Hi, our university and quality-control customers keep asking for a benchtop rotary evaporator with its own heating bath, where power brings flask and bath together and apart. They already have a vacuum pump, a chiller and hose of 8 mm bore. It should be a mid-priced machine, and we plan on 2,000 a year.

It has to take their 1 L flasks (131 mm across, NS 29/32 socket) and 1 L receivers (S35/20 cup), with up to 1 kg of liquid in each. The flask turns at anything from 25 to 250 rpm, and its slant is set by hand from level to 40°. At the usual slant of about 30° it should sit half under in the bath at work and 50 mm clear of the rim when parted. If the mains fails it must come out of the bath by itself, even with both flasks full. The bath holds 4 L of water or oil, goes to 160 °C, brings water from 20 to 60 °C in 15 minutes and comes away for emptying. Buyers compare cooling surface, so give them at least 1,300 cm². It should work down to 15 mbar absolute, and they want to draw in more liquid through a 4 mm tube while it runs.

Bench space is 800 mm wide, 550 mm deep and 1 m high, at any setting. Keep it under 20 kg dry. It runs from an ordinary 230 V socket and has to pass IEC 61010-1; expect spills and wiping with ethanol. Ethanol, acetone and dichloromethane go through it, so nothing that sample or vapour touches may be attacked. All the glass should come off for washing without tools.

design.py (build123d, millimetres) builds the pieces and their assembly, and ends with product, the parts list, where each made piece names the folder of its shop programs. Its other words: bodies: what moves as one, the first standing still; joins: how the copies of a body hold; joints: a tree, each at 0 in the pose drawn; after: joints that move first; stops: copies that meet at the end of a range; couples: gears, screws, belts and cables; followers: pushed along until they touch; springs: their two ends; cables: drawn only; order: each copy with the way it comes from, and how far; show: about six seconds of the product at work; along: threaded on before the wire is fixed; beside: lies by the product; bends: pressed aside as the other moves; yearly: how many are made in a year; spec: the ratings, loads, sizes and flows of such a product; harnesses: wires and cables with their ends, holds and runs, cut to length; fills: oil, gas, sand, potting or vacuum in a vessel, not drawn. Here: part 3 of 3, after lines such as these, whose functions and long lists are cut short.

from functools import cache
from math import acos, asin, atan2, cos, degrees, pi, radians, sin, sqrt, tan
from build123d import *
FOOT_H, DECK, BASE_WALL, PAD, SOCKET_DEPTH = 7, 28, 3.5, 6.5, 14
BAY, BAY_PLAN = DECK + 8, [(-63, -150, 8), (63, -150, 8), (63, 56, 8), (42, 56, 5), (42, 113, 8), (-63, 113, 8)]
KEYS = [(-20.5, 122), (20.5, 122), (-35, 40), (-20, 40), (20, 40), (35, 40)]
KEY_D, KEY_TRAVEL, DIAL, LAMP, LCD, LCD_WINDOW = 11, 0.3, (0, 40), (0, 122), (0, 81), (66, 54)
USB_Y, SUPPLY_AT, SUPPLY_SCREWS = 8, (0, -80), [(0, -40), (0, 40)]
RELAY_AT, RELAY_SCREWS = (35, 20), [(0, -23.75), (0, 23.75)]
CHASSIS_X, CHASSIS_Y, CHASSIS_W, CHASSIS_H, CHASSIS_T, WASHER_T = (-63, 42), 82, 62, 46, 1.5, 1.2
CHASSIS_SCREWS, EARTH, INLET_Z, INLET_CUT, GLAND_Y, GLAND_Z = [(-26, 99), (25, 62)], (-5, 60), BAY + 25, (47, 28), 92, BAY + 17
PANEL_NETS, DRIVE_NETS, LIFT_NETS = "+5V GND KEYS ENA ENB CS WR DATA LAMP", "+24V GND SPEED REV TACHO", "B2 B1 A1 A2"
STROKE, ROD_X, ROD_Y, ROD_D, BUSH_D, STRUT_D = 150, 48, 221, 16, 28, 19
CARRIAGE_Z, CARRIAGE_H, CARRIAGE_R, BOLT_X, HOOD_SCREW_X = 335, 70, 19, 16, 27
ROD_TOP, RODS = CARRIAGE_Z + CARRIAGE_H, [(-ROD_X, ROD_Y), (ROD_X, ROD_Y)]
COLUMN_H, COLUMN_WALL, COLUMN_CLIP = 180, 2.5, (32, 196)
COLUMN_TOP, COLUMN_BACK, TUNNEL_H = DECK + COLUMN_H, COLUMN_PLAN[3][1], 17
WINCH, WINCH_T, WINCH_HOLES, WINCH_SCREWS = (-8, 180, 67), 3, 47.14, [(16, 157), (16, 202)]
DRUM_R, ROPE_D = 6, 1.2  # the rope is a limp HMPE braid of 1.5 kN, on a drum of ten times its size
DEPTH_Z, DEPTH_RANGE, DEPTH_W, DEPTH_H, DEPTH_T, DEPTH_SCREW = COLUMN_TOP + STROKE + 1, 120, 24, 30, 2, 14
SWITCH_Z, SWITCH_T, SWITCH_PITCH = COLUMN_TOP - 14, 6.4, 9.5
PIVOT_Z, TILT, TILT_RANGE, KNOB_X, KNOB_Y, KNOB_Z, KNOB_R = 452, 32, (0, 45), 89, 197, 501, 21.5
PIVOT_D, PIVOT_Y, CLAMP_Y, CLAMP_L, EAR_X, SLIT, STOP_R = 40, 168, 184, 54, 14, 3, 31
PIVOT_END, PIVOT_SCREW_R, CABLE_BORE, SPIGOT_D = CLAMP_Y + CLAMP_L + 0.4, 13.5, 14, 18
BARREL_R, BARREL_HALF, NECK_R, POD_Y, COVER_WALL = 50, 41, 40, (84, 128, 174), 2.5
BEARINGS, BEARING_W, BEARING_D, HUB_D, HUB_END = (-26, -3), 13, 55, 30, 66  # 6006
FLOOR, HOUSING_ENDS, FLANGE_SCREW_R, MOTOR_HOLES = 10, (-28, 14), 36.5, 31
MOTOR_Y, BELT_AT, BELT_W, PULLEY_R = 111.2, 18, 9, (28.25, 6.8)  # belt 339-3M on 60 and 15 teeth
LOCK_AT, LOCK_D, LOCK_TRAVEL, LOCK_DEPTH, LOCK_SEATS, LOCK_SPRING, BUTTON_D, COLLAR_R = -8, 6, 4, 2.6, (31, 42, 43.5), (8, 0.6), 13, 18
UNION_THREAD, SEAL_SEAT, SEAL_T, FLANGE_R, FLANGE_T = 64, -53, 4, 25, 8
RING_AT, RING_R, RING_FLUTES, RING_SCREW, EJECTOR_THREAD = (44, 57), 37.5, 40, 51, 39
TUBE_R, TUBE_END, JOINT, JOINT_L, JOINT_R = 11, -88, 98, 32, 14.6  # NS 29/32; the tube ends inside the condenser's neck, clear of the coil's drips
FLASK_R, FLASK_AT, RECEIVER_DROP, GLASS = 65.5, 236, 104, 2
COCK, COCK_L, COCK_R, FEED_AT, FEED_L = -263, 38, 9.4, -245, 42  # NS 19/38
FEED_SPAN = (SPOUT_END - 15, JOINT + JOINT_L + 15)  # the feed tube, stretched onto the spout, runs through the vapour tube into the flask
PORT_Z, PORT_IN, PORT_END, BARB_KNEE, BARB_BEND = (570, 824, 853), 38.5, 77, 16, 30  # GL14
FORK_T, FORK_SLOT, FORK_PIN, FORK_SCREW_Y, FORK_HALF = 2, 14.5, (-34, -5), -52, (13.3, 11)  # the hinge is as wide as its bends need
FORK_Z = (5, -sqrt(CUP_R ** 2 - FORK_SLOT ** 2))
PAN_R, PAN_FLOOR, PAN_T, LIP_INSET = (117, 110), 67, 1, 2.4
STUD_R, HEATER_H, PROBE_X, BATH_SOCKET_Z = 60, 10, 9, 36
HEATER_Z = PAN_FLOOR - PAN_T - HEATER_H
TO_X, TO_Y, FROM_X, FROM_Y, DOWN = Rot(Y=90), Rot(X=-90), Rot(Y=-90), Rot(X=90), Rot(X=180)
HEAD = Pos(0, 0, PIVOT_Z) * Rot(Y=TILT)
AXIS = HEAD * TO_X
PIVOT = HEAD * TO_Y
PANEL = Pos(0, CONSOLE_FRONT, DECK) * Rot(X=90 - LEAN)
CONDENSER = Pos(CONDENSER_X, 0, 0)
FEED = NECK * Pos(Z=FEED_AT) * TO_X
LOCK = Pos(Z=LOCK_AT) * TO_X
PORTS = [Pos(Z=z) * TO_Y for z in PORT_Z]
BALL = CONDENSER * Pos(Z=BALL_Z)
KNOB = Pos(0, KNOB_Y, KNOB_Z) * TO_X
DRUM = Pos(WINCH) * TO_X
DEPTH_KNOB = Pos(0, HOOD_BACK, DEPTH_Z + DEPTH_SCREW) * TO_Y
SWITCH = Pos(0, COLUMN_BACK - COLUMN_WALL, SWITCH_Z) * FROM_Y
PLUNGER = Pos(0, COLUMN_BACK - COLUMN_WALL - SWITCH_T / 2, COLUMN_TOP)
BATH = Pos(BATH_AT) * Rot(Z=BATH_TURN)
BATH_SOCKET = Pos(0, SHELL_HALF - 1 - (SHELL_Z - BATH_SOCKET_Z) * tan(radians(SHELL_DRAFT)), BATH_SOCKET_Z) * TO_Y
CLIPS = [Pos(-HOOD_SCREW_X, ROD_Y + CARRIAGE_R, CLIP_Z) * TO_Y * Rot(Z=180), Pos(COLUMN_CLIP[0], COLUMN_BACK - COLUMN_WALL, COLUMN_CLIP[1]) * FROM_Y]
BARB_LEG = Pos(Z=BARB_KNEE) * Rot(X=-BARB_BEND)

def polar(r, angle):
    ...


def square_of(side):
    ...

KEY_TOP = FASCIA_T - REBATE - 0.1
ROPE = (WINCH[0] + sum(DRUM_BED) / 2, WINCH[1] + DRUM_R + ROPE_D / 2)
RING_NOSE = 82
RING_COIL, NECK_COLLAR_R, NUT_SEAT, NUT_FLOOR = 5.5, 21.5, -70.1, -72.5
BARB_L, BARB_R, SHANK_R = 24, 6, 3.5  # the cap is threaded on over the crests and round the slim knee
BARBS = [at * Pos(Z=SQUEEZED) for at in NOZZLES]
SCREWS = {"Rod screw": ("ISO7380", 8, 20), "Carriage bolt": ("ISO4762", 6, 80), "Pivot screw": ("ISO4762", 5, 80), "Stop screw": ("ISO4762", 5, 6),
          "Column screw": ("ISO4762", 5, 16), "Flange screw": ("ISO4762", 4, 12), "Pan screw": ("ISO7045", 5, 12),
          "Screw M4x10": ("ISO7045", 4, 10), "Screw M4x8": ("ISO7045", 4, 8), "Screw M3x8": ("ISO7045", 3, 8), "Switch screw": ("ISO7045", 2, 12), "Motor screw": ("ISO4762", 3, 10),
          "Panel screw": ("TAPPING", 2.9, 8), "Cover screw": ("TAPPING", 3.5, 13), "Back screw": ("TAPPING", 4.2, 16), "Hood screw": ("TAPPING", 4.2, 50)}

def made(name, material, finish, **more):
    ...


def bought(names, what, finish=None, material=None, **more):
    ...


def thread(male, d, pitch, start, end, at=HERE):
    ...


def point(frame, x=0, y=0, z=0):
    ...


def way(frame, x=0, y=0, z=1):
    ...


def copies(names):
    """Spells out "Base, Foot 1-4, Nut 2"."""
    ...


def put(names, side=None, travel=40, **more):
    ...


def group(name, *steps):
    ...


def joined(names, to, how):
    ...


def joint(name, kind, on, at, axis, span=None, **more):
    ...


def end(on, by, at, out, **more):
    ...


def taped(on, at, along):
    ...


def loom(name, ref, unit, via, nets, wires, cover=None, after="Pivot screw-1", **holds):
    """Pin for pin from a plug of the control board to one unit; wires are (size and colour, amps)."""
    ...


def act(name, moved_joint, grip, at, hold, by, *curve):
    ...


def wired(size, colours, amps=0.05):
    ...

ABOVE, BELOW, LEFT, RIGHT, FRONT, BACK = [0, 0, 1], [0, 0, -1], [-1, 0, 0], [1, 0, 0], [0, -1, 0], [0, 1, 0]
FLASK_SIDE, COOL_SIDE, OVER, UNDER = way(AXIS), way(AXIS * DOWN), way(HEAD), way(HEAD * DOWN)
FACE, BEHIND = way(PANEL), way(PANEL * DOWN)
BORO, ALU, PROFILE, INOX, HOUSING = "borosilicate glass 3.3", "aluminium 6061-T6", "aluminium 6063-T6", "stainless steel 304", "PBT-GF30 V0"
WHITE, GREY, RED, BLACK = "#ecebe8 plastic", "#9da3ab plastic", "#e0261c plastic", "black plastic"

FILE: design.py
LIFT_RATIO = pi * (2 * DRUM_R + ROPE_D) / 360
CLIP_BORES, SUPPLY_TERMINALS, RELAY_Z, HEAT_AMPS = [point(at, 10, 0, 4) for at in CLIPS], (SUPPLY_AT[1] + 64.5, BAY + 12), BAY + 19, 5.7
BATH_CORES = [("HEAT", "brown 0.75 mm2", HEAT_AMPS), ("N", "blue 0.75 mm2", HEAT_AMPS), ("PE", "green-yellow 0.75 mm2", 0),
              ("NTC", "black 0.25 mm2 600 V", 0.01), ("GND", "grey 0.25 mm2 600 V", 0.01)]
# In the bath's connector the earth pin and two empty places part mains from probe by 8 of creepage; the control board earths GND at its screws
BATH_PINS = {"1": polar(5.5, 150), "2": polar(5.5, 210), "7": (0, 0), "4": polar(5.5, 330), "5": polar(5.5, 30)}

product = {
    "name": "Benchtop rotary evaporator with heating bath",
    "yearly": 2000,
    "pieces": {
        **made("Base", "aluminium A380", "#b9bab8 paint", threads=[thread(False, 6, 1, DECK, DECK - PAD, Pos(0, ROD_Y))]),
        **made("Console", HOUSING, WHITE), **made("Fascia", HOUSING, "#5b666e plastic"),
        **made("Overlay", "PET", "clear", flexible=True), **made("Key", "ABS", WHITE), **made("Dial", "PBT-GF30", GREY),
        **made("Panel board", "FR4", "green plastic"), **made("Control board", "FR4", "green plastic"),
        **made("Chassis", "galvanised steel DX51D", "zinc steel"), **made("Winch bracket", "mild steel S235", "zinc steel"),
        **made("Column", PROFILE, "#ecebe8 paint"), **made("Carriage", PROFILE, "aluminium"), **made("Pivot clamp", ALU, "aluminium", threads=[thread(False, 8, 1.25, -EAR_X, -SLIT / 2, Pos(Z=-PIVOT_Z) * KNOB)]),
        **made("Drum", ALU, "aluminium"), **made("Pivot", "free-cutting steel 11SMnPb30", "zinc steel"), **made("Stop plate", "mild steel S235", "zinc steel"),
        **made("Clamp spindle", "stainless steel 303", "stainless steel", threads=[thread(True, 8, 1.25, -EAR_X, 4)]),
        **made("Tilt knob", "PA6-GF30", "#7f8891 plastic"), **made("Hood", HOUSING, WHITE), **made("Hood back", HOUSING, WHITE),
        **made("Depth stop", "galvanised steel DX51D", "zinc steel"), **made("Lock button", "stainless steel 303", "stainless steel"), **made("Button spring", INOX, "stainless steel"),
        **made("Drive housing", "aluminium A380", "aluminium"), **made("Upper cover", HOUSING, GREY), **made("Lower cover", HOUSING, GREY),
        **made("Hub", "stainless steel 303", "stainless steel", threads=[thread(True, HUB_D, 1.5, HUB_END, 56)]),
        **made("Clamp sleeve", "acetal (POM)", "white plastic", flexible=True),
        **made("Lock ring", ALU, "black anodised", threads=[thread(False, HUB_D, 1.5, 55, 68), thread(True, EJECTOR_THREAD, 2, RING_NOSE, 61)]),
        **made("Ejector nut", "PBT-GF30", BLACK, threads=[thread(False, EJECTOR_THREAD, 2, RING_AT[1], RING_NOSE + 0.5)]),
        **made("Seal flange", ALU, "black anodised", threads=[thread(True, UNION_THREAD, 2, -64, -48)]),
        **made("Lip seal", "PTFE", "white plastic", flexible=True),
        **made("Union nut", "PBT-GF30", BLACK, threads=[thread(False, UNION_THREAD, 2, -55, NUT_FLOOR)]),
        **made("Vapour tube", BORO, "clear"), **made("Flask", BORO, "clear"), **made("Receiver", BORO, "clear"), **made("Stopcock", BORO, "clear"),
        **made("Condenser jacket", BORO, "clear", threads=[thread(True, 14, 2.5, PORT_END, PORT_END - 13, PORTS[0]), thread(True, 10, 1.5, FEED_L, FEED_L - 10, FEED)]),
        **made("Condenser dome", BORO, "clear", threads=[thread(True, 14, 2.5, PORT_END, PORT_END - 13, at) for at in PORTS[1:]]),
        **made("Coil inlet", BORO, "clear"), **made("Inner coil", BORO, "clear"), **made("Outer coil", BORO, "clear"),
        **made("Coil elbow", BORO, "clear"), **made("Riser", BORO, "clear"),
        **made("Gasket", "silicone", "white rubber"), **made("Hose barb", "PFA", "white plastic"),
        **made("Vacuum gasket", "rubber FFKM", "white rubber"), **made("Feed gasket", "rubber FFKM", "white rubber"), **made("Feed tube", "PTFE", "clear", flexible=True),
        **made("Port cap", "PBT-GF30", RED, threads=[thread(False, 14, 2.5, -15, 0)]),
        **made("Feed cap", "PFA", "white plastic", threads=[thread(False, 10, 1.5, -10, 0)]),
        **made("Upper fork", "structural steel S355", "chrome"), **made("Lower fork", "structural steel S355", "chrome"),
        **made("Fork spring", INOX, "stainless steel"), **made("Stay", "stainless steel 303", "stainless steel"),
        **made("Stay bracket", INOX, "stainless steel"), **made("Stay sleeve", "rubber EPDM", "black rubber"),
        **made("Bath shell", "PBT-GF30 V0", GREY), **made("Pan", INOX, "#1b1a19 paint"),  # the pan's coat is PTFE
        **bought("Foot", "screw-on rubber foot 32 x 7 with steel washer", "#4a4f55 rubber", "rubber"), **bought("Bath foot", "FOOT 28x8", "#4a4f55 rubber"),
        **bought("Key switch, Key plunger", "tactile switch 6 x 6 x 5, 2.5 N", BLACK, "PA6"),
        **bought("Encoder, Encoder shaft", "rotary encoder 11 mm with detents and push switch", "zinc steel", "zinc"),
        **bought("Display", "backlit segment LCD module 70 x 58, serial, 5 V 0.3 W", "#86b7d9 plastic", "glass", grams=40), **bought("Lamp", "LED 3"),
        **bought("Standoff", "hexagon spacer M3 x 45, male and female", "brass", "brass C360", threads=[thread(True, 3, 0.5, 0, -6), thread(False, 3, 0.5, 45, 36)]),
        **bought("Power supply", "enclosed power supply 230 V to 24 V 100 W", "aluminium", grams=340, threads=[thread(False, 3, 0.5, 0, 6, Pos(at)) for at in SUPPLY_SCREWS]),
        **bought("Relay", "solid-state relay 250 V 25 A, input 3 to 32 V", BLACK, grams=100),
        **bought("Mains inlet", "snap-in mains inlet C14 with 10 A fuse and two-pole switch", BLACK, "PA6", grams=45),
        **bought("Gland", "GLAND M16"), **bought("Gland nut", "gland lock nut M16x1.5", BLACK, "PA6", threads=[thread(False, 16, 1.5, 0, 5)]),
        **bought("Guide rod", "hardened ground shaft 16 h6, ends tapped M8", "chrome", "hardened shaft steel",
                 threads=[thread(False, 8, 1.25, DECK - SOCKET_DEPTH, DECK + 8), thread(False, 8, 1.25, ROD_TOP, ROD_TOP - 22)]),
        **bought("Stop washer", "large washer ISO 7093 M8", "zinc steel", "mild steel S235"),
        **bought("Stop collar", "shaft collar DIN 705 16", "zinc steel", "mild steel S235", threads=[thread(False, 6, 1, 14, 8, Pos(Z=CARRIAGE_Z - STROKE - 6) * FROM_Y)]),
        **bought("Collar screw", "ISO4026 M6x6"), **bought("Set screw", "ISO4026 M4x6"),
        **bought("Ball bushing", "linear ball bushing LM16LUU", "steel", "bearing steel 100Cr6", grams=145),
        **bought("Gas spring", "gas spring 150 N, stroke 160, size 6/19, damped", "black paint", "mild steel S235", grams=170, threads=[thread(True, 6, 1, ROD_TOP, ROD_TOP + 8)]),
        **bought("Gas spring rod", "gas spring 150 N, stroke 160, size 6/19, damped", "chrome", "steel C45", threads=[thread(True, 6, 1, DECK, DECK - 8)]),
        **bought("Lift motor, Lift motor shaft", "stepper motor NEMA 24, 1.65 Nm, 24 V 15 W", "blackened steel", grams=800,
                 threads=[thread(False, 4, 0.7, 0, -9, Pos(at)) for at in square_of(WINCH_HOLES)]),
        **bought("Rope terminal", "eye stud M4 with a spliced 1.2 mm HMPE rope", "stainless steel", INOX, threads=[thread(True, 4, 0.7, 0, 7)]),
        **bought("Limit switch, Limit plunger", "micro switch with overtravel plunger and leads, trips after 1 of its 5 mm, 5 A", BLACK, "PA6"),
        **bought("Cable clip", "nylon P-clip 4.6", "white plastic", "PA6"), **bought("Bearing outer, Bearing inner", "BEARING 6006"),
        **bought("Drive motor, Drive motor shaft", "brushless motor 42 mm with built-in driver, 24 V 40 W", "blackened steel", grams=560,
                 threads=[thread(False, 3, 0.5, FLOOR, FLOOR - 7, Pos(at)) for at in square_of(MOTOR_HOLES)]),
        **bought("Hub pulley", "toothed pulley 3M, 60 teeth, bore 30", "aluminium", ALU, threads=[thread(False, 4, 0.7, 21, 15, Pos(Z=32) * FROM_Y)]),
        **bought("Motor pulley", "toothed pulley 3M, 15 teeth, bore 5", "aluminium", ALU, threads=[thread(False, 4, 0.7, 8.5, 2.5, Pos(Z=32) * FROM_X)]),
        **bought("Belt", "toothed belt 339-3M-9", "black rubber", "rubber"),
        **bought("Seal O-ring", "ORING 44x3.5", "black rubber", "rubber FKM"), **bought("Hub O-ring", "ORING 22x2", "black rubber", "rubber FKM"),
        **bought("Spring ring", "stainless garter spring ring 43 x 5.5", "stainless steel", INOX, grams=8, flexible=True),
        **bought("Lip spring", "stainless garter spring 1.8, free bore 22", "stainless steel", INOX, flexible=True),
        **bought("Fork rivet", "RIVET 3x27"), **bought("Fork nut", "CLINCH M4"), **bought("Insert", "INSERT M5x8"),
        **bought("Depth nut", "CLINCH M5"), **bought("Depth screw", "knurled screw DIN 653 M5x10", "stainless steel", INOX, threads=[thread(True, 5, 0.8, 0, -10)]),
        **bought("Motor washer", "ISO7089 M3"), **bought("Spring washer", "conical spring washer DIN 6796 M5", "stainless steel", INOX),
        **bought("Lock screw", "knurled screw DIN 653 M4x25", "stainless steel", INOX, threads=[thread(True, 4, 0.7, 0, -25)]),
        **bought("Ring screw", "knurled screw DIN 653 M4x25", "stainless steel", INOX, threads=[thread(True, 4, 0.7, 0, -25)]),
        **bought("Thumb screw", "knurled knob screw 25, M5x10", BLACK, "PA6", threads=[thread(True, 5, 0.8, 0, -10)]),
        **bought("Joint clip", "plastic clip for ground joints NS 29", RED, "acetal (POM)", flexible=True),
        **bought("Strap", "hook-and-loop strap 25 wide", "black fabric", "fabric"),
        **bought("Heater", "heating plate 230 V 1300 W with 220 C thermostat and thermal fuse", "aluminium", "aluminium A380", grams=480),
        **bought("Weld stud", "stainless weld stud M5x16", "stainless steel", INOX, threads=[thread(True, 5, 0.8, 0, -16)]),
        **bought("Pillar", "stainless hexagon spacer M5 x 55", "stainless steel", INOX, threads=[thread(False, 5, 0.8, 0, 55)]),
        **bought("Probe", "NTC thermistor probe 100k in a ring lug, 250 C", "stainless steel", INOX),
        **bought("Bath socket", "round panel connector, 6 poles and earth, 400 V 10 A", BLACK, "PA6", threads=[thread(True, 20, 1, 0, -14), thread(True, 17, 1, 3, 12)]),
        **bought("Socket nut", "connector lock nut M20x1", "zinc steel", "brass C360", threads=[thread(False, 20, 1, 0, 4)]),
        **bought("Bath plug", "round cable plug with screw collar, 7 shrouded socket contacts, 400 V 10 A", BLACK, "PA6", threads=[thread(False, 17, 1, 4, 12)]),
        **{f"Nut M{d}": {"bought": f"ISO4032 M{d}"} for d in (2, 4, 5)}, **bought("Earth screw", "ISO7045 M4x8"),
        **{f"Lock washer M{d}": {"bought": f"serrated earth lock washer DIN 6798 M{d}", "finish": "stainless steel", "material": INOX} for d in (4, 5)},
        **{name: {"bought": f"{kind} {'M' * (kind != 'TAPPING')}{d}x{length}"} for name, (kind, d, length) in SCREWS.items()},
    },
    "bodies": {
        "frame": copies("Base"),
        "lift": copies("Carriage, Ball bushing 1-2, Gas spring, Rope terminal, Cable clip 1, Screw M4x8 3, Pivot clamp, Carriage bolt 1-2, Stop screw, "
                       "Hood, Hood back, Hood screw 1-2, Back screw 1-2, Screw M4x10 14-15"),
        "winch": copies("Lift motor shaft, Drum, Set screw 3"), "limit": copies("Limit plunger"), "tilt knob": copies("Clamp spindle, Tilt knob"),
        "depth stop": copies("Depth stop, Depth nut"), "depth screw": copies("Depth screw"), "hub lock": copies("Lock button"),
        "tilt": copies("Pivot, Stop plate, Pivot screw 1-3, Drive housing, Bearing outer 1-2, Drive motor, Motor screw 1-4, Motor washer 1-4, Belt, Seal flange, Flange screw 1-3, "
                       "Upper cover, Lower cover, Cover screw 5-7, Lip seal, Lip spring, Seal O-ring, Spring ring, Union nut, Condenser jacket, Condenser dome, Coil inlet, "
                       "Inner coil, Outer coil, Coil elbow, Riser, Gasket 1-2, Hose barb 1-3, Port cap 1-3, Feed cap, Stay bracket, Stay, Nut M5 1, Stay sleeve, "
                       "Strap, Insert, Thumb screw, Vacuum gasket, Feed gasket, Screw M4x8 4-5"),
        "rotor": copies("Hub, Hub O-ring, Bearing inner 1-2, Hub pulley, Set screw 1, Clamp sleeve, Lock ring, Ring screw, Vapour tube"),
        "motor": copies("Drive motor shaft, Motor pulley, Set screw 2"),
        "ejector": copies("Ejector nut"), "flask": copies("Flask"), "clip": copies("Joint clip"), "stopcock": copies("Stopcock, Feed tube"), "receiver": copies("Receiver"),
        "pinch clamp": copies("Upper fork, Fork rivet"), "jaw": copies("Lower fork, Fork nut"), "lock screw": copies("Lock screw"),
        # A key only rests on its plunger, captive behind the fascia
        "dial": copies("Dial, Encoder shaft"), **{f"key {k}": copies(f"Key {k}, Key plunger {k}") for k in range(1, 7)},
    },
    # Set screws, and the machine screws of lift, pivot and drive, go in with thread locker
    "joins": [
        *joined("Fascia", "Console", "glue"), *joined("Key switch 1-6, Encoder, Display, Lamp", "Panel board", "solder"), *joined("Dial", "Encoder shaft", "press"),
        *joined("Mains inlet", "Chassis", "snap"), *joined("Ball bushing 1-2", "Carriage", "glue"), *joined("Tilt knob", "Clamp spindle", "overmould"),
        *joined("Bearing inner 1-2", "Hub", "press"), *joined("Bearing outer 1-2", "Drive housing", "glue"), *joined("Clamp sleeve", "Vapour tube", "clamp"),
        *joined("Overlay", "Fascia", "glue"), *joined("Clamp sleeve", "Vapour tube", "snap"),
        # The insert is pressed in hot, the nuts are clinched, and the rubber sleeve and the feed tube are stretched on
        *joined("Depth nut", "Depth stop", "press"), *joined("Feed tube", "Stopcock", "press"),
        *joined("Insert", "Lower cover", "press"), *joined("Fork nut", "Lower fork", "press"), *joined("Stay sleeve", "Stay", "press"),
        # The garter spring lies stretched behind the lip's bead, and the strap closes by hook and loop
        *joined("Lip spring", "Lip seal", "clamp"), *joined("Strap", "Stay", "tie"), *joined("Strap", "Condenser jacket", "tie"),
        # Glass is fused in the flame; the studs are welded by capacitor discharge
        *joined("Coil inlet, Outer coil", "Inner coil", "weld"), *joined("Outer coil, Riser", "Coil elbow", "weld"),
        *joined("Coil inlet, Condenser dome", "Condenser jacket", "weld"), *joined("Riser", "Condenser dome", "weld"),
        *joined("Weld stud 1-11", "Pan", "weld"), *joined("Bath foot 1-4", "Bath shell", "glue"),
    ],
    "joints": [
        # The gas spring pushes the head against the rope, which the stepper holds by its current; unpowered, the head rises out of the bath
        joint("lift", "slide", "frame", [0, ROD_Y, ROD_TOP], ABOVE, [-STROKE, 0]),
        joint("winch", "hinge", "frame", point(DRUM), RIGHT, [-STROKE / LIFT_RATIO, 0], holds_by=copies("Lift motor, Lift motor shaft")),
        joint("limit", "slide", "frame", point(PLUNGER), ABOVE, [-5, 0]),
        joint("depth stop", "slide", "lift", point(DEPTH_KNOB), BELOW, [0, DEPTH_RANGE], after={"depth screw": 180}, holds_by=copies("Depth stop, Hood back")),
        joint("depth screw", "screw", "depth stop", point(DEPTH_KNOB), BACK, [0, 3240], pitch=0.8, comes_out=True),
        joint("tilt knob", "screw", "lift", point(KNOB), RIGHT, [0, 3780], pitch=1.25, comes_out=True),
        joint("tilt", "hinge", "lift", point(PIVOT, z=KNOB_Y), BACK, [a - TILT for a in TILT_RANGE], after={"tilt knob": 360}, holds_by=copies("Pivot clamp, Pivot")),
        joint("rotor", "hinge", "tilt", point(AXIS), FLASK_SIDE),
        joint("motor", "hinge", "tilt", point(AXIS, y=MOTOR_Y), FLASK_SIDE),
        joint("hub lock", "slide", "tilt", point(AXIS * LOCK, z=BARREL_R), OVER, [0, LOCK_TRAVEL]),
        joint("clip", "slide", "rotor", point(AXIS, z=JOINT), FRONT, [0, 45], comes_out=True, holds_by=copies("Joint clip, Vapour tube")),
        joint("flask", "slide", "rotor", point(AXIS, z=JOINT), FLASK_SIDE, [0, 50], comes_out=True, after={"clip": 45}, holds_by=copies("Joint clip, Flask")),
        # The ejector's last turn itself pushes the flask these 2 off the cone
        joint("ejector", "screw", "rotor", point(AXIS, z=RING_AT[1]), FLASK_SIDE, [0, 2700], pitch=2, after={"clip": 45, "flask": 2}),
        # The plug sticks in its greased taper, drawn in by weight and vacuum, and also pulls out
        joint("stopcock", "hinge", "tilt", point(AXIS, z=COCK), COOL_SIDE, lifts_off=True, holds_by=copies("Stopcock, Condenser jacket")),
        joint("pinch clamp", "slide", "tilt", point(BALL), FRONT, [0, 45], comes_out=True),  # with its jaw squeezed open
        joint("jaw", "hinge", "pinch clamp", point(BALL, 0, *FORK_PIN), LEFT, [0, 12], after={"lock screw": 2160}),
        joint("lock screw", "screw", "jaw", point(BALL, 0, FORK_SCREW_Y, FORK_Z[1]), BELOW, [0, 10800], pitch=0.7, comes_out=True),
        # The cup also swivels a few degrees on its ball
        joint("receiver", "slide", "tilt", point(BALL), BELOW, [0, 30], comes_out=True, after={"pinch clamp": 45}, holds_by=copies("Lower fork, Receiver")),
        joint("dial", "hinge", "frame", point(PANEL, *DIAL), FACE),  # it also pushes in 0.5 on the encoder's switch
        *[joint(f"key {k}", "slide", "frame", point(PANEL, *at), BEHIND, [0, KEY_TRAVEL]) for k, at in enumerate(KEYS, 1)],
    ],
    "stops": [{"joint": "lift", "at": 0, "between": copies("Ball bushing 1, Stop washer 1")},
              {"joint": "lift", "at": -STROKE, "between": copies("Ball bushing 2, Stop collar")},
              {"joint": "depth stop", "at": 0, "between": copies("Depth stop, Hood back")},
              {"joint": "depth stop", "at": DEPTH_RANGE, "between": copies("Depth screw, Hood back")},
              {"joint": "hub lock", "at": 0, "between": copies("Lock button, Lower cover")},
              {"joint": "hub lock", "at": LOCK_TRAVEL, "between": copies("Lock button, Hub")},
              *[{"joint": "tilt", "at": a - TILT, "between": copies("Stop plate, Stop screw")} for a in TILT_RANGE]],
    "couples": [{"follows": "rotor", "drive": "motor", "between": copies("Hub pulley, Motor pulley"), "belt": "Belt-1"},
                {"follows": "lift", "drive": "winch", "ratio": LIFT_RATIO, "cable": True}],  # the rope winds on the drum, kept taut by the gas spring
    "followers": [{"joint": "limit", "between": copies("Limit plunger, Depth stop"), "toward": 1}],
    "bends": [copies("Joint clip, Flask"), copies("Joint clip, Vapour tube"), copies("Lip seal, Vapour tube")],
    "springs": [{"copy": "Fork spring-1", "from": ["jaw", point(BALL, 0, FORK_SCREW_Y, FORK_Z[1])], "to": ["pinch clamp", point(BALL, 0, FORK_SCREW_Y, FORK_Z[0])]},
                {"copy": "Button spring-1", "from": ["tilt", point(AXIS * LOCK, z=LOCK_SEATS[0])], "to": ["hub lock", point(AXIS * LOCK, z=LOCK_SEATS[1])]}],
    "cables": [{"d": ROPE_D, "finish": "white fabric", "through": [["winch", [*ROPE, WINCH[2]], ABOVE], ["lift", [*ROPE, CARRIAGE_Z - 14], ABOVE]]}],
    "harnesses": [
        loom("Supply", "J1", end("Power supply", "ferrule", [-36, *SUPPLY_TERMINALS], BACK, row=RIGHT, pitch=9.5), [105, [-40, -18, 112], [-37, 2, 73]],
             "+24V GND", wired("AWG20", "red black", 3)),
        loom("Relay", "J5", end("Relay", "ferrule", [RELAY_AT[0], RELAY_AT[1] - 19, RELAY_Z], FRONT, row=RIGHT, pitch=25), [85, [41, -22, 106], [37, -15, 76]],
             "+5V RELAY", wired("AWG26", "orange violet")),
        loom("Panel", "J7", {"board": "Panel board-1", "ref": "J1"}, [135, [18, -70, 118], [6, -80, 140]],
             PANEL_NETS, wired("AWG28", "red black brown orange yellow green blue violet white"), "ties"),
        loom("Lift", "J2", end("Lift motor", "lead", [-52, WINCH[1] - 30, WINCH[2]], FRONT, row=RIGHT),
             [125, [-6, -18, 108], [-15, -2, 63], "deck", 75, "tunnel", 92, [-20, 140, 38], [-45, 140, 54]],
             LIFT_NETS, wired("AWG24", "blue red black green", 1.5), "sleeve", deck=taped("Base", [-15, 30, BAY + 2.2], BACK), tunnel=taped("Chassis", [-15, 104, BAY + CHASSIS_T + 2.2], BACK)),
        loom("Limit", "J4", end("Limit switch", "lead", point(SWITCH, 0, -3, SWITCH_T / 2), BELOW, row=RIGHT, pitch=8),
             [120, [10, -18, 105], [0, -2, 63], "deck", 76, [3, 60, 40], "tunnel", 124, [-14, 150, 31], "floor", 80, [-10, 250, 40], "wall", 102],
             "LIMIT GND", wired("AWG26", "white black"), "twisted",
             deck=taped("Base", [-2, 30, BAY + 1], BACK), tunnel=taped("Chassis", [-5, 104, BAY + CHASSIS_T + 1], BACK),
             floor=taped("Base", [-18, 225, DECK + 1], BACK), wall=taped("Column", [0, COLUMN_BACK - COLUMN_WALL - 1, 90], ABOVE)),
        # A loop hangs in the column for the lift's stroke; the tilt is crossed along its axis
        loom("Drive", "J3", end("Drive motor", "lead", point(AXIS, 0, MOTOR_Y + 21, -62), BACK, row=OVER),
             [145, [-16, -12, 116], [6, 6, 68], "deck", 312, [12, 100, 41], [20, 140, 38], [60, 175, 36], [66, 236, 70], "wall", 120, [66, 240, 195], [55, 245, 218], "fixed",
              300, [2, 246, 145], [-37, 244, 200], "moving", 290, [-41, 249, 385], [-16, 259, 440], [0, PIVOT_END, PIVOT_Z], [0, PIVOT_Y, PIVOT_Z], point(AXIS, 0, 150, -35)],
             DRIVE_NETS, wired("AWG22 silicone", "red black", 1.7) + wired("AWG26 silicone", "blue green yellow"), "braid",
             deck=taped("Base", [7, 35, BAY + 2.4], BACK), wall=taped("Column", [69.5, 228, 140], ABOVE),
             fixed={"by": "Cable clip-2", "at": CLIP_BORES[1], "along": BELOW}, moving={"by": "Cable clip-1", "at": CLIP_BORES[0], "along": ABOVE}),

        {"name": "Mains", "after": "Pivot screw-1",
         "ends": {"inlet": end("Mains inlet", "spade 4.8", [CHASSIS_X[0] + 24, CHASSIS_Y, INLET_Z], RIGHT, row=BACK, pitch=8),
                  "supply": end("Power supply", "ferrule", [-6, *SUPPLY_TERMINALS], BACK, row=RIGHT, pitch=9.5),
                  "relay": end("Relay", "ferrule", [RELAY_AT[0], RELAY_AT[1] + 12, RELAY_Z + 4], ABOVE, row=RIGHT, pitch=25),
                  "earth": end("Earth screw", "ring M4", [*EARTH, BAY + CHASSIS_T + WASHER_T], BACK),
                  "probe": {"board": "Control board-1", "ref": "J6"}, "strip": {"by": "strip", "at": [26, GLAND_Y, GLAND_Z], "along": LEFT},
                  "bath": end("Bath socket", "M17 7", point(BATH * BATH_SOCKET, z=44), way(BATH * BATH_SOCKET), drawn="Bath plug-1", after="Bath plug-1", fitted_in_place=True)},
         "holds": {"gland": {"by": "Gland-1", "at": [CHASSIS_X[1] + 12, GLAND_Y, GLAND_Z], "along": LEFT}, "branch": {"at": [0, 77, 80], "along": FRONT}},
         "runs": [["bath", 320, [222, 220, 35], [150, 220, 33], [98, 130, 46], "gland", 28, "strip", 46, "branch"], ["inlet", 36, "branch"], ["earth", 90, [-5, 100, 58], "branch"],
                  ["branch", 78, [24, 42, 86], "relay"], {"via": ["branch", 102, [-7, 25, 60], "supply"], "cover": "sleeve"},
                  {"via": ["branch", 135, [22, -10, 112], "probe"], "cover": "sleeve"}],
         # Its two probe cores are 0.25
         "cables": [{"kind": "5x0.75 cable", "d": 7, "from": "strip", "to": "bath", "cores": [[net, str(k), pin, *core] for k, (pin, (net, *core)) in enumerate(zip(BATH_PINS, BATH_CORES), 1)]}],
         "wires": [*[[net, f"strip.{k}", to, *core] for k, ((net, *core), to) in enumerate(zip(BATH_CORES, ("relay.2", "inlet.2", "earth.1", "probe.1", "probe.3")), 1)],
                   ["L", "inlet.1", "relay.1", "0.75 mm2 brown", HEAT_AMPS], ["L", "inlet.1", "supply.1", "0.75 mm2 brown", 0.5], ["N", "inlet.2", "supply.2", "0.75 mm2 blue", 0.5],
                   ["PE", "inlet.3", "earth.1", "0.75 mm2 green-yellow"], ["PE", "inlet.3", "supply.3", "0.75 mm2 green-yellow"]]},
        # A loop on the shell's floor lets the pan be wired while it is held above the shell
        {"name": "Bath", "after": "Socket nut-1",
         "ends": {"socket": end("Bath socket", "solder", point(BATH * BATH_SOCKET, z=-14), way(BATH * BATH_SOCKET * DOWN),
                                pins={pin: point(BATH * BATH_SOCKET, *at, -14) for pin, at in BATH_PINS.items()}),
                  "heater": end("Heater", "spade 4.8", point(BATH, 0, 45, HEATER_Z), BELOW, row=way(BATH, 1, 0, 0), pitch=16),
                  "earth": end("Weld stud 4", "ring M5", point(BATH, -PROBE_X, 0, PAN_FLOOR - PAN_T - WASHER_T), way(BATH, 0, 1, 0), row=BELOW),
                  "probe": end("Probe", "lead", point(BATH, PROBE_X, 11, PAN_FLOOR - PAN_T - 4), BELOW)},
         "holds": {"branch": {"at": point(BATH, 0, 72, 26), "along": way(BATH, 0, -1, 0)}},
         "runs": [["socket", 190, *[point(BATH, *at) for at in ((12, 72, 36), (42, 62, 28), (54, 88, 20), (26, 104, 19))], "branch", 65, "heater"],
                  ["branch", 92, point(BATH, -PROBE_X, 30, 28), point(BATH, -PROBE_X, 20, 52), "earth"],
                  {"via": ["branch", 105, point(BATH, 11, 24, 32), "probe"], "cover": "sleeve"}],
         "wires": [[net, f"socket.{pin}", to, "PTFE " + wire, amps]
                   for pin, (net, wire, amps), to in zip(BATH_PINS, BATH_CORES, ("heater.1", "heater.2", "earth.1", "probe.1", "probe.2"))]},
    ],
    "beside": copies("Bath shell"),  # the bath is a unit of its own, on its own feet between the toes of the base
    "fills": [{"in": "Pan-1", "of": "water", "litres": 4}],
    "order": [
        put("Base"), put("Guide rod 1-2", ABOVE), put("Rod screw 1-2", BELOW),
        put("Stop collar", ABOVE, 250), put("Collar screw", FRONT),
        # The rope is knotted to the drum on the bench; its stud is led up through the column, and the motor winds the slack on
        group("winch", put("Winch bracket"), put("Lift motor, Lift motor shaft", LEFT), put("Screw M4x10 6-9", RIGHT), put("Drum", RIGHT), put("Set screw 3", ABOVE)),
        put("@winch", ABOVE, 400), put("Screw M4x10 10-11", ABOVE, 12), put("Gas spring, Gas spring rod", ABOVE),
        group("column", put("Column"), put("Cable clip 2", FRONT), put("Screw M4x10 16", BACK), put("Nut M4", FRONT),
              put("Limit switch, Limit plunger", FRONT), put("Switch screw 1-2", BACK), put("Nut M2 1-2", FRONT)),
        put("@column", ABOVE, 400), put("Column screw 1-4", BELOW), put("Foot 1-5", BELOW), put("Screw M4x10 1-5", BELOW),
        group("carriage", put("Carriage"), put("Ball bushing 1-2", ABOVE, 80), put("Pivot clamp", ABOVE), put("Carriage bolt 1-2, Rope terminal", BELOW, 90),
              put("Cable clip 1, Stop screw", BACK), put("Screw M4x8 3", BACK)),
        put("@carriage", ABOVE, 110), put("Stop washer 1-2", ABOVE), put("Rod screw 3-4", ABOVE),
        group("chassis", put("Chassis"), put("Mains inlet", LEFT), put("Gland", RIGHT), put("Gland nut", LEFT, 15)),
        put("@chassis", ABOVE), put("Power supply, Relay, Standoff 1-4, Lock washer M4", ABOVE), put("Screw M4x8 1-2, Earth screw, Screw M4x10 12-13", ABOVE),
        put("Screw M3x8 5-6", BELOW), put("Control board", ABOVE), put("Screw M3x8 1-4", ABOVE),
        put("Hood", FRONT, 150), put("Hood screw 1-2", BACK, 60),
        group("lower cover", put("Lower cover"), put("Insert", UNDER)),
        group("hub", put("Hub"), put("Hub O-ring", COOL_SIDE), put("Bearing outer 1, Bearing inner 1", COOL_SIDE), put("Bearing outer 2, Bearing inner 2", FLASK_SIDE, 80)),
        group("drive", put("Drive housing"), put("@hub", COOL_SIDE, 100), put("Seal flange", COOL_SIDE), put("Flange screw 1-3", COOL_SIDE, 50),
              put("Drive motor, Drive motor shaft", COOL_SIDE, 70), put("Motor washer 1-4", FLASK_SIDE), put("Motor screw 1-4", FLASK_SIDE), put("Hub pulley, Motor pulley", FLASK_SIDE, 60),
              put("Set screw 1", FRONT), put("Set screw 2", OVER), put("Belt", in_place="wound"),  # laid on slack with the motor slid in, then tensioned and the motor screws tightened
              put("Button spring", UNDER), put("Lock button", UNDER), put("@lower cover", UNDER, 70), put("Screw M4x8 4-5", UNDER, 60),
              put("Upper cover", OVER, 70), put("Cover screw 5-7", UNDER, 60)),
        put("Pivot", FRONT, 80), put("Stop plate", BACK), put("@drive", FRONT), put("Pivot screw 1-3", BACK, 90),
        group("knob", put("Clamp spindle"), put("Tilt knob", RIGHT)), put("@knob", RIGHT, 110),
        group("panel board", put("Panel board"), *[put(f"Key switch {k}, Key plunger {k}", FACE) for k in range(1, 7)], put("Encoder, Encoder shaft", FACE), put("Display, Lamp", FACE)),
        group("panel", put("Fascia"), put("Overlay", FACE), put("Key 1-6", BEHIND), put("@panel board", BEHIND), put("Panel screw 1-4", BEHIND), put("Dial", FACE)),
        put("Console", path=[[0, 0, 100], [0, -260, 0]]), put("Cover screw 1-4", BELOW), put("@panel", FACE),
        group("depth stop", put("Depth stop"), put("Depth nut", FRONT)),
        group("hood back", put("Hood back"), put("@depth stop", FRONT), put("Depth screw", BACK)),
        put("@hood back", BACK), put("Back screw 1-2, Screw M4x10 14-15", BACK, 60),
        group("vapour tube", put("Vapour tube"), put("Ejector nut", COOL_SIDE, 180), put("Lock ring", COOL_SIDE, 180), put("Clamp sleeve", COOL_SIDE, 170)),
        put("@vapour tube", FLASK_SIDE, 170), put("Ring screw", FRONT),
        group("seal", put("Lip seal"), put("Lip spring", FLASK_SIDE)), put("Seal O-ring", COOL_SIDE, 80), put("@seal", COOL_SIDE, 80),
        group("coil", put("Riser"), put("Inner coil", BELOW, 250), put("Outer coil", BELOW, 250), put("Coil elbow, Coil inlet", BELOW)),
        group("condenser", put("Condenser jacket"), put("@coil", ABOVE, 160), put("Condenser dome", ABOVE, 140), put("Union nut", FLASK_SIDE), put("Spring ring", FLASK_SIDE)),
        group("stay", put("Stay bracket"), put("Stay", ABOVE), put("Nut M5 1", BELOW), put("Stay sleeve", ABOVE, 160)),
        put("@stay", LEFT, 90), put("Thumb screw", UNDER), put("@condenser", COOL_SIDE, 70), put("Strap", in_place="wound"),
        *[group(f"nozzle {k}", put(f"Hose barb {k}"), put(f"Port cap {k}", along=f"Hose barb-{k}")) for k in (1, 2, 3)],
        put("Gasket 1-2, Vacuum gasket", BACK), *[put(f"@nozzle {k}", BACK, 20) for k in (1, 2, 3)],
        group("stopcock", put("Stopcock"), put("Feed tube", FLASK_SIDE)), put("@stopcock", COOL_SIDE, 420), put("Feed gasket", UNDER), put("Feed cap", UNDER),
        group("jaw", put("Lower fork"), put("Fork nut", ABOVE)),
        group("pinch clamp", put("@jaw"), put("Fork spring", ABOVE), put("Upper fork", ABOVE), put("Fork rivet", RIGHT), put("Lock screw", BELOW)),
        put("Receiver", BELOW, 30), put("@pinch clamp", FRONT, 50), put("Flask", FLASK_SIDE, 50), put("Joint clip", FRONT, 50),
        group("pan", put("Pan"), put("Weld stud 1-11", BELOW), put("Heater, Probe, Lock washer M5", BELOW), put("Spring washer 1-6", BELOW), put("Nut M5 2-9", BELOW), put("Pillar 1-3", BELOW)),
        group("bath", put("Bath shell"), put("Bath foot 1-4", BELOW), put("Bath socket", way(BATH * BATH_SOCKET)), put("Socket nut", way(BATH * BATH_SOCKET * DOWN), 15),
              put("@pan", ABOVE, 200), put("Pan screw 1-3", BELOW)),
        put("@bath", RIGHT, 250), put("Bath plug", way(BATH * BATH_SOCKET), 12),
    ],
    "spec": {
        "size": [None, 465, 880], "grams": 17200, "volts": 230, "watts": 1400, "ip": 20, "rpm": 280, "hot": {"Heater-1": 220},  # the mass is without the bath's water
        "mates": [["Vapour tube-1", "NS 29/32 cone"], ["Flask-1", "NS 29/32 socket"], ["Condenser dome-1", "GL14 neck"], ["Port cap-2", "GL14 cap"]],
        "wetted": copies("Flask, Vapour tube, Lip seal, Condenser jacket, Condenser dome, Coil inlet, Inner coil, Outer coil, Coil elbow, Riser, Receiver, Stopcock, "
                         "Feed tube, Feed gasket, Feed cap, Vacuum gasket, Hose barb 3"),
        "meets": ["water", "ethanol", "acetone", "dichloromethane"], "range_c": [-20, 180],
        "flows": [{"of": "water", "bar": 1, "in": point(BARBS[0] * BARB_LEG, z=BARB_L - 2), "out": point(BARBS[1] * BARB_LEG, z=BARB_L - 2), "bore": 4},
                  {"of": "vacuum", "in": point(AXIS, z=FLASK_AT), "out": point(BARBS[2] * BARB_LEG, z=BARB_L - 2), "bore": 4},
                  {"of": "ethanol", "in": point(CONDENSER * FEED, z=FEED_L - 3), "out": point(AXIS, z=FEED_SPAN[1] - 3), "open": {"stopcock": 90}, "shut": {"stopcock": 0}, "bore": 3}],
        "work": [{"drive": "winch", "by": "motor", "out": "lift", "travel": STROKE, "newtons": 115, "rated": 1650}],
        "loads": [{"on": "Flask-1", "newtons": 10, "way": BELOW, "at": point(AXIS, z=FLASK_AT)}, {"on": "Receiver-1", "newtons": 10, "way": BELOW, "at": point(BALL, z=-RECEIVER_DROP)}],
        "acts": [
            act("ground joint", "flask", "Flask", point(AXIS, z=JOINT + 25), "Base", ["Flask, Vapour tube", "grease"], (50, 2), (1, 2), (0, 15)),
            act("spring clamp", "clip", "Joint clip", point(AXIS, 0, -27, JOINT), "Flask", ["Joint clip, Flask", "Joint clip, Vapour tube"], (45, 0.1), (22, 0.1), (11, 10), (0, 1)),
            act("loosen the tilt", "tilt knob", "Tilt knob", point(KNOB, z=KNOB_X + 7), "Base", ["Clamp spindle, Pivot clamp"], (0, 2000), (90, 400), (360, 30)),
            act("tilt the head", "tilt", "Lower cover", point(HEAD, -100, POD_Y[1], -40), "Base", ["Pivot, Pivot clamp"], (0, 25), (TILT_RANGE[1] - TILT, 20)),
            act("set the depth stop", "depth stop", "Depth screw", point(DEPTH_KNOB, z=2), "Base", ["weight"], (DEPTH_RANGE, 0.3), (0, 0.3)),
            act("key press", "key 2", "Key 2", point(PANEL, *KEYS[1], KEY_TOP), "Base", ["the bought switch's dome", "the overlay's stretch"], (0, 0.4), (0.2, 3.2), (0.25, 2.5), (KEY_TRAVEL, 4.5)),
            act("knob detent", "dial", "Dial", point(PANEL, *DIAL, 6), "Base", ["the bought encoder's detent"], (0, 5), (6, 15), (12, 5), (18, 5)),
            act("vent at the stopcock", "stopcock", "Stopcock", point(AXIS, z=COCK - 20), "Base", ["Stopcock, Condenser jacket", "grease"], (0, 150), (5, 80), (90, 80)),
            act("eject the flask", "ejector", "Ejector nut", point(AXIS, z=65), "Lock ring", ["Ejector nut, Lock ring", "Flask, Vapour tube"], (0, 20), (2340, 20), (2380, 300), (2700, 20)),
            act("unlock the receiver", "lock screw", "Lock screw", point(BALL, 0, FORK_SCREW_Y, FORK_Z[0] - 27), "Base", ["Lock screw, Upper fork"], (0, 100), (60, 5), (2160, 5)),
            act("spring clamp", "jaw", "Lower fork", point(BALL, 0, FORK_SCREW_Y - 7, FORK_Z[1] - FORK_T), "Upper fork", ["Fork spring-1"], (0, 10), (12, 16)),
            act("lift", "receiver", "Receiver", point(BALL, z=-28), "Base", ["grease"], (0, 3), (1, -3), (30, -3)),
        ],
    },
    "show": [{"move": {"winch": -STROKE / LIFT_RATIO}, "seconds": 1.5}, {"move": {"dial": 120}, "light": True, "seconds": 0.5},
             {"move": {"motor": 4500}, "seconds": 2.5, "steady": True}, {"move": {"winch": 0}, "seconds": 1.5}],
}
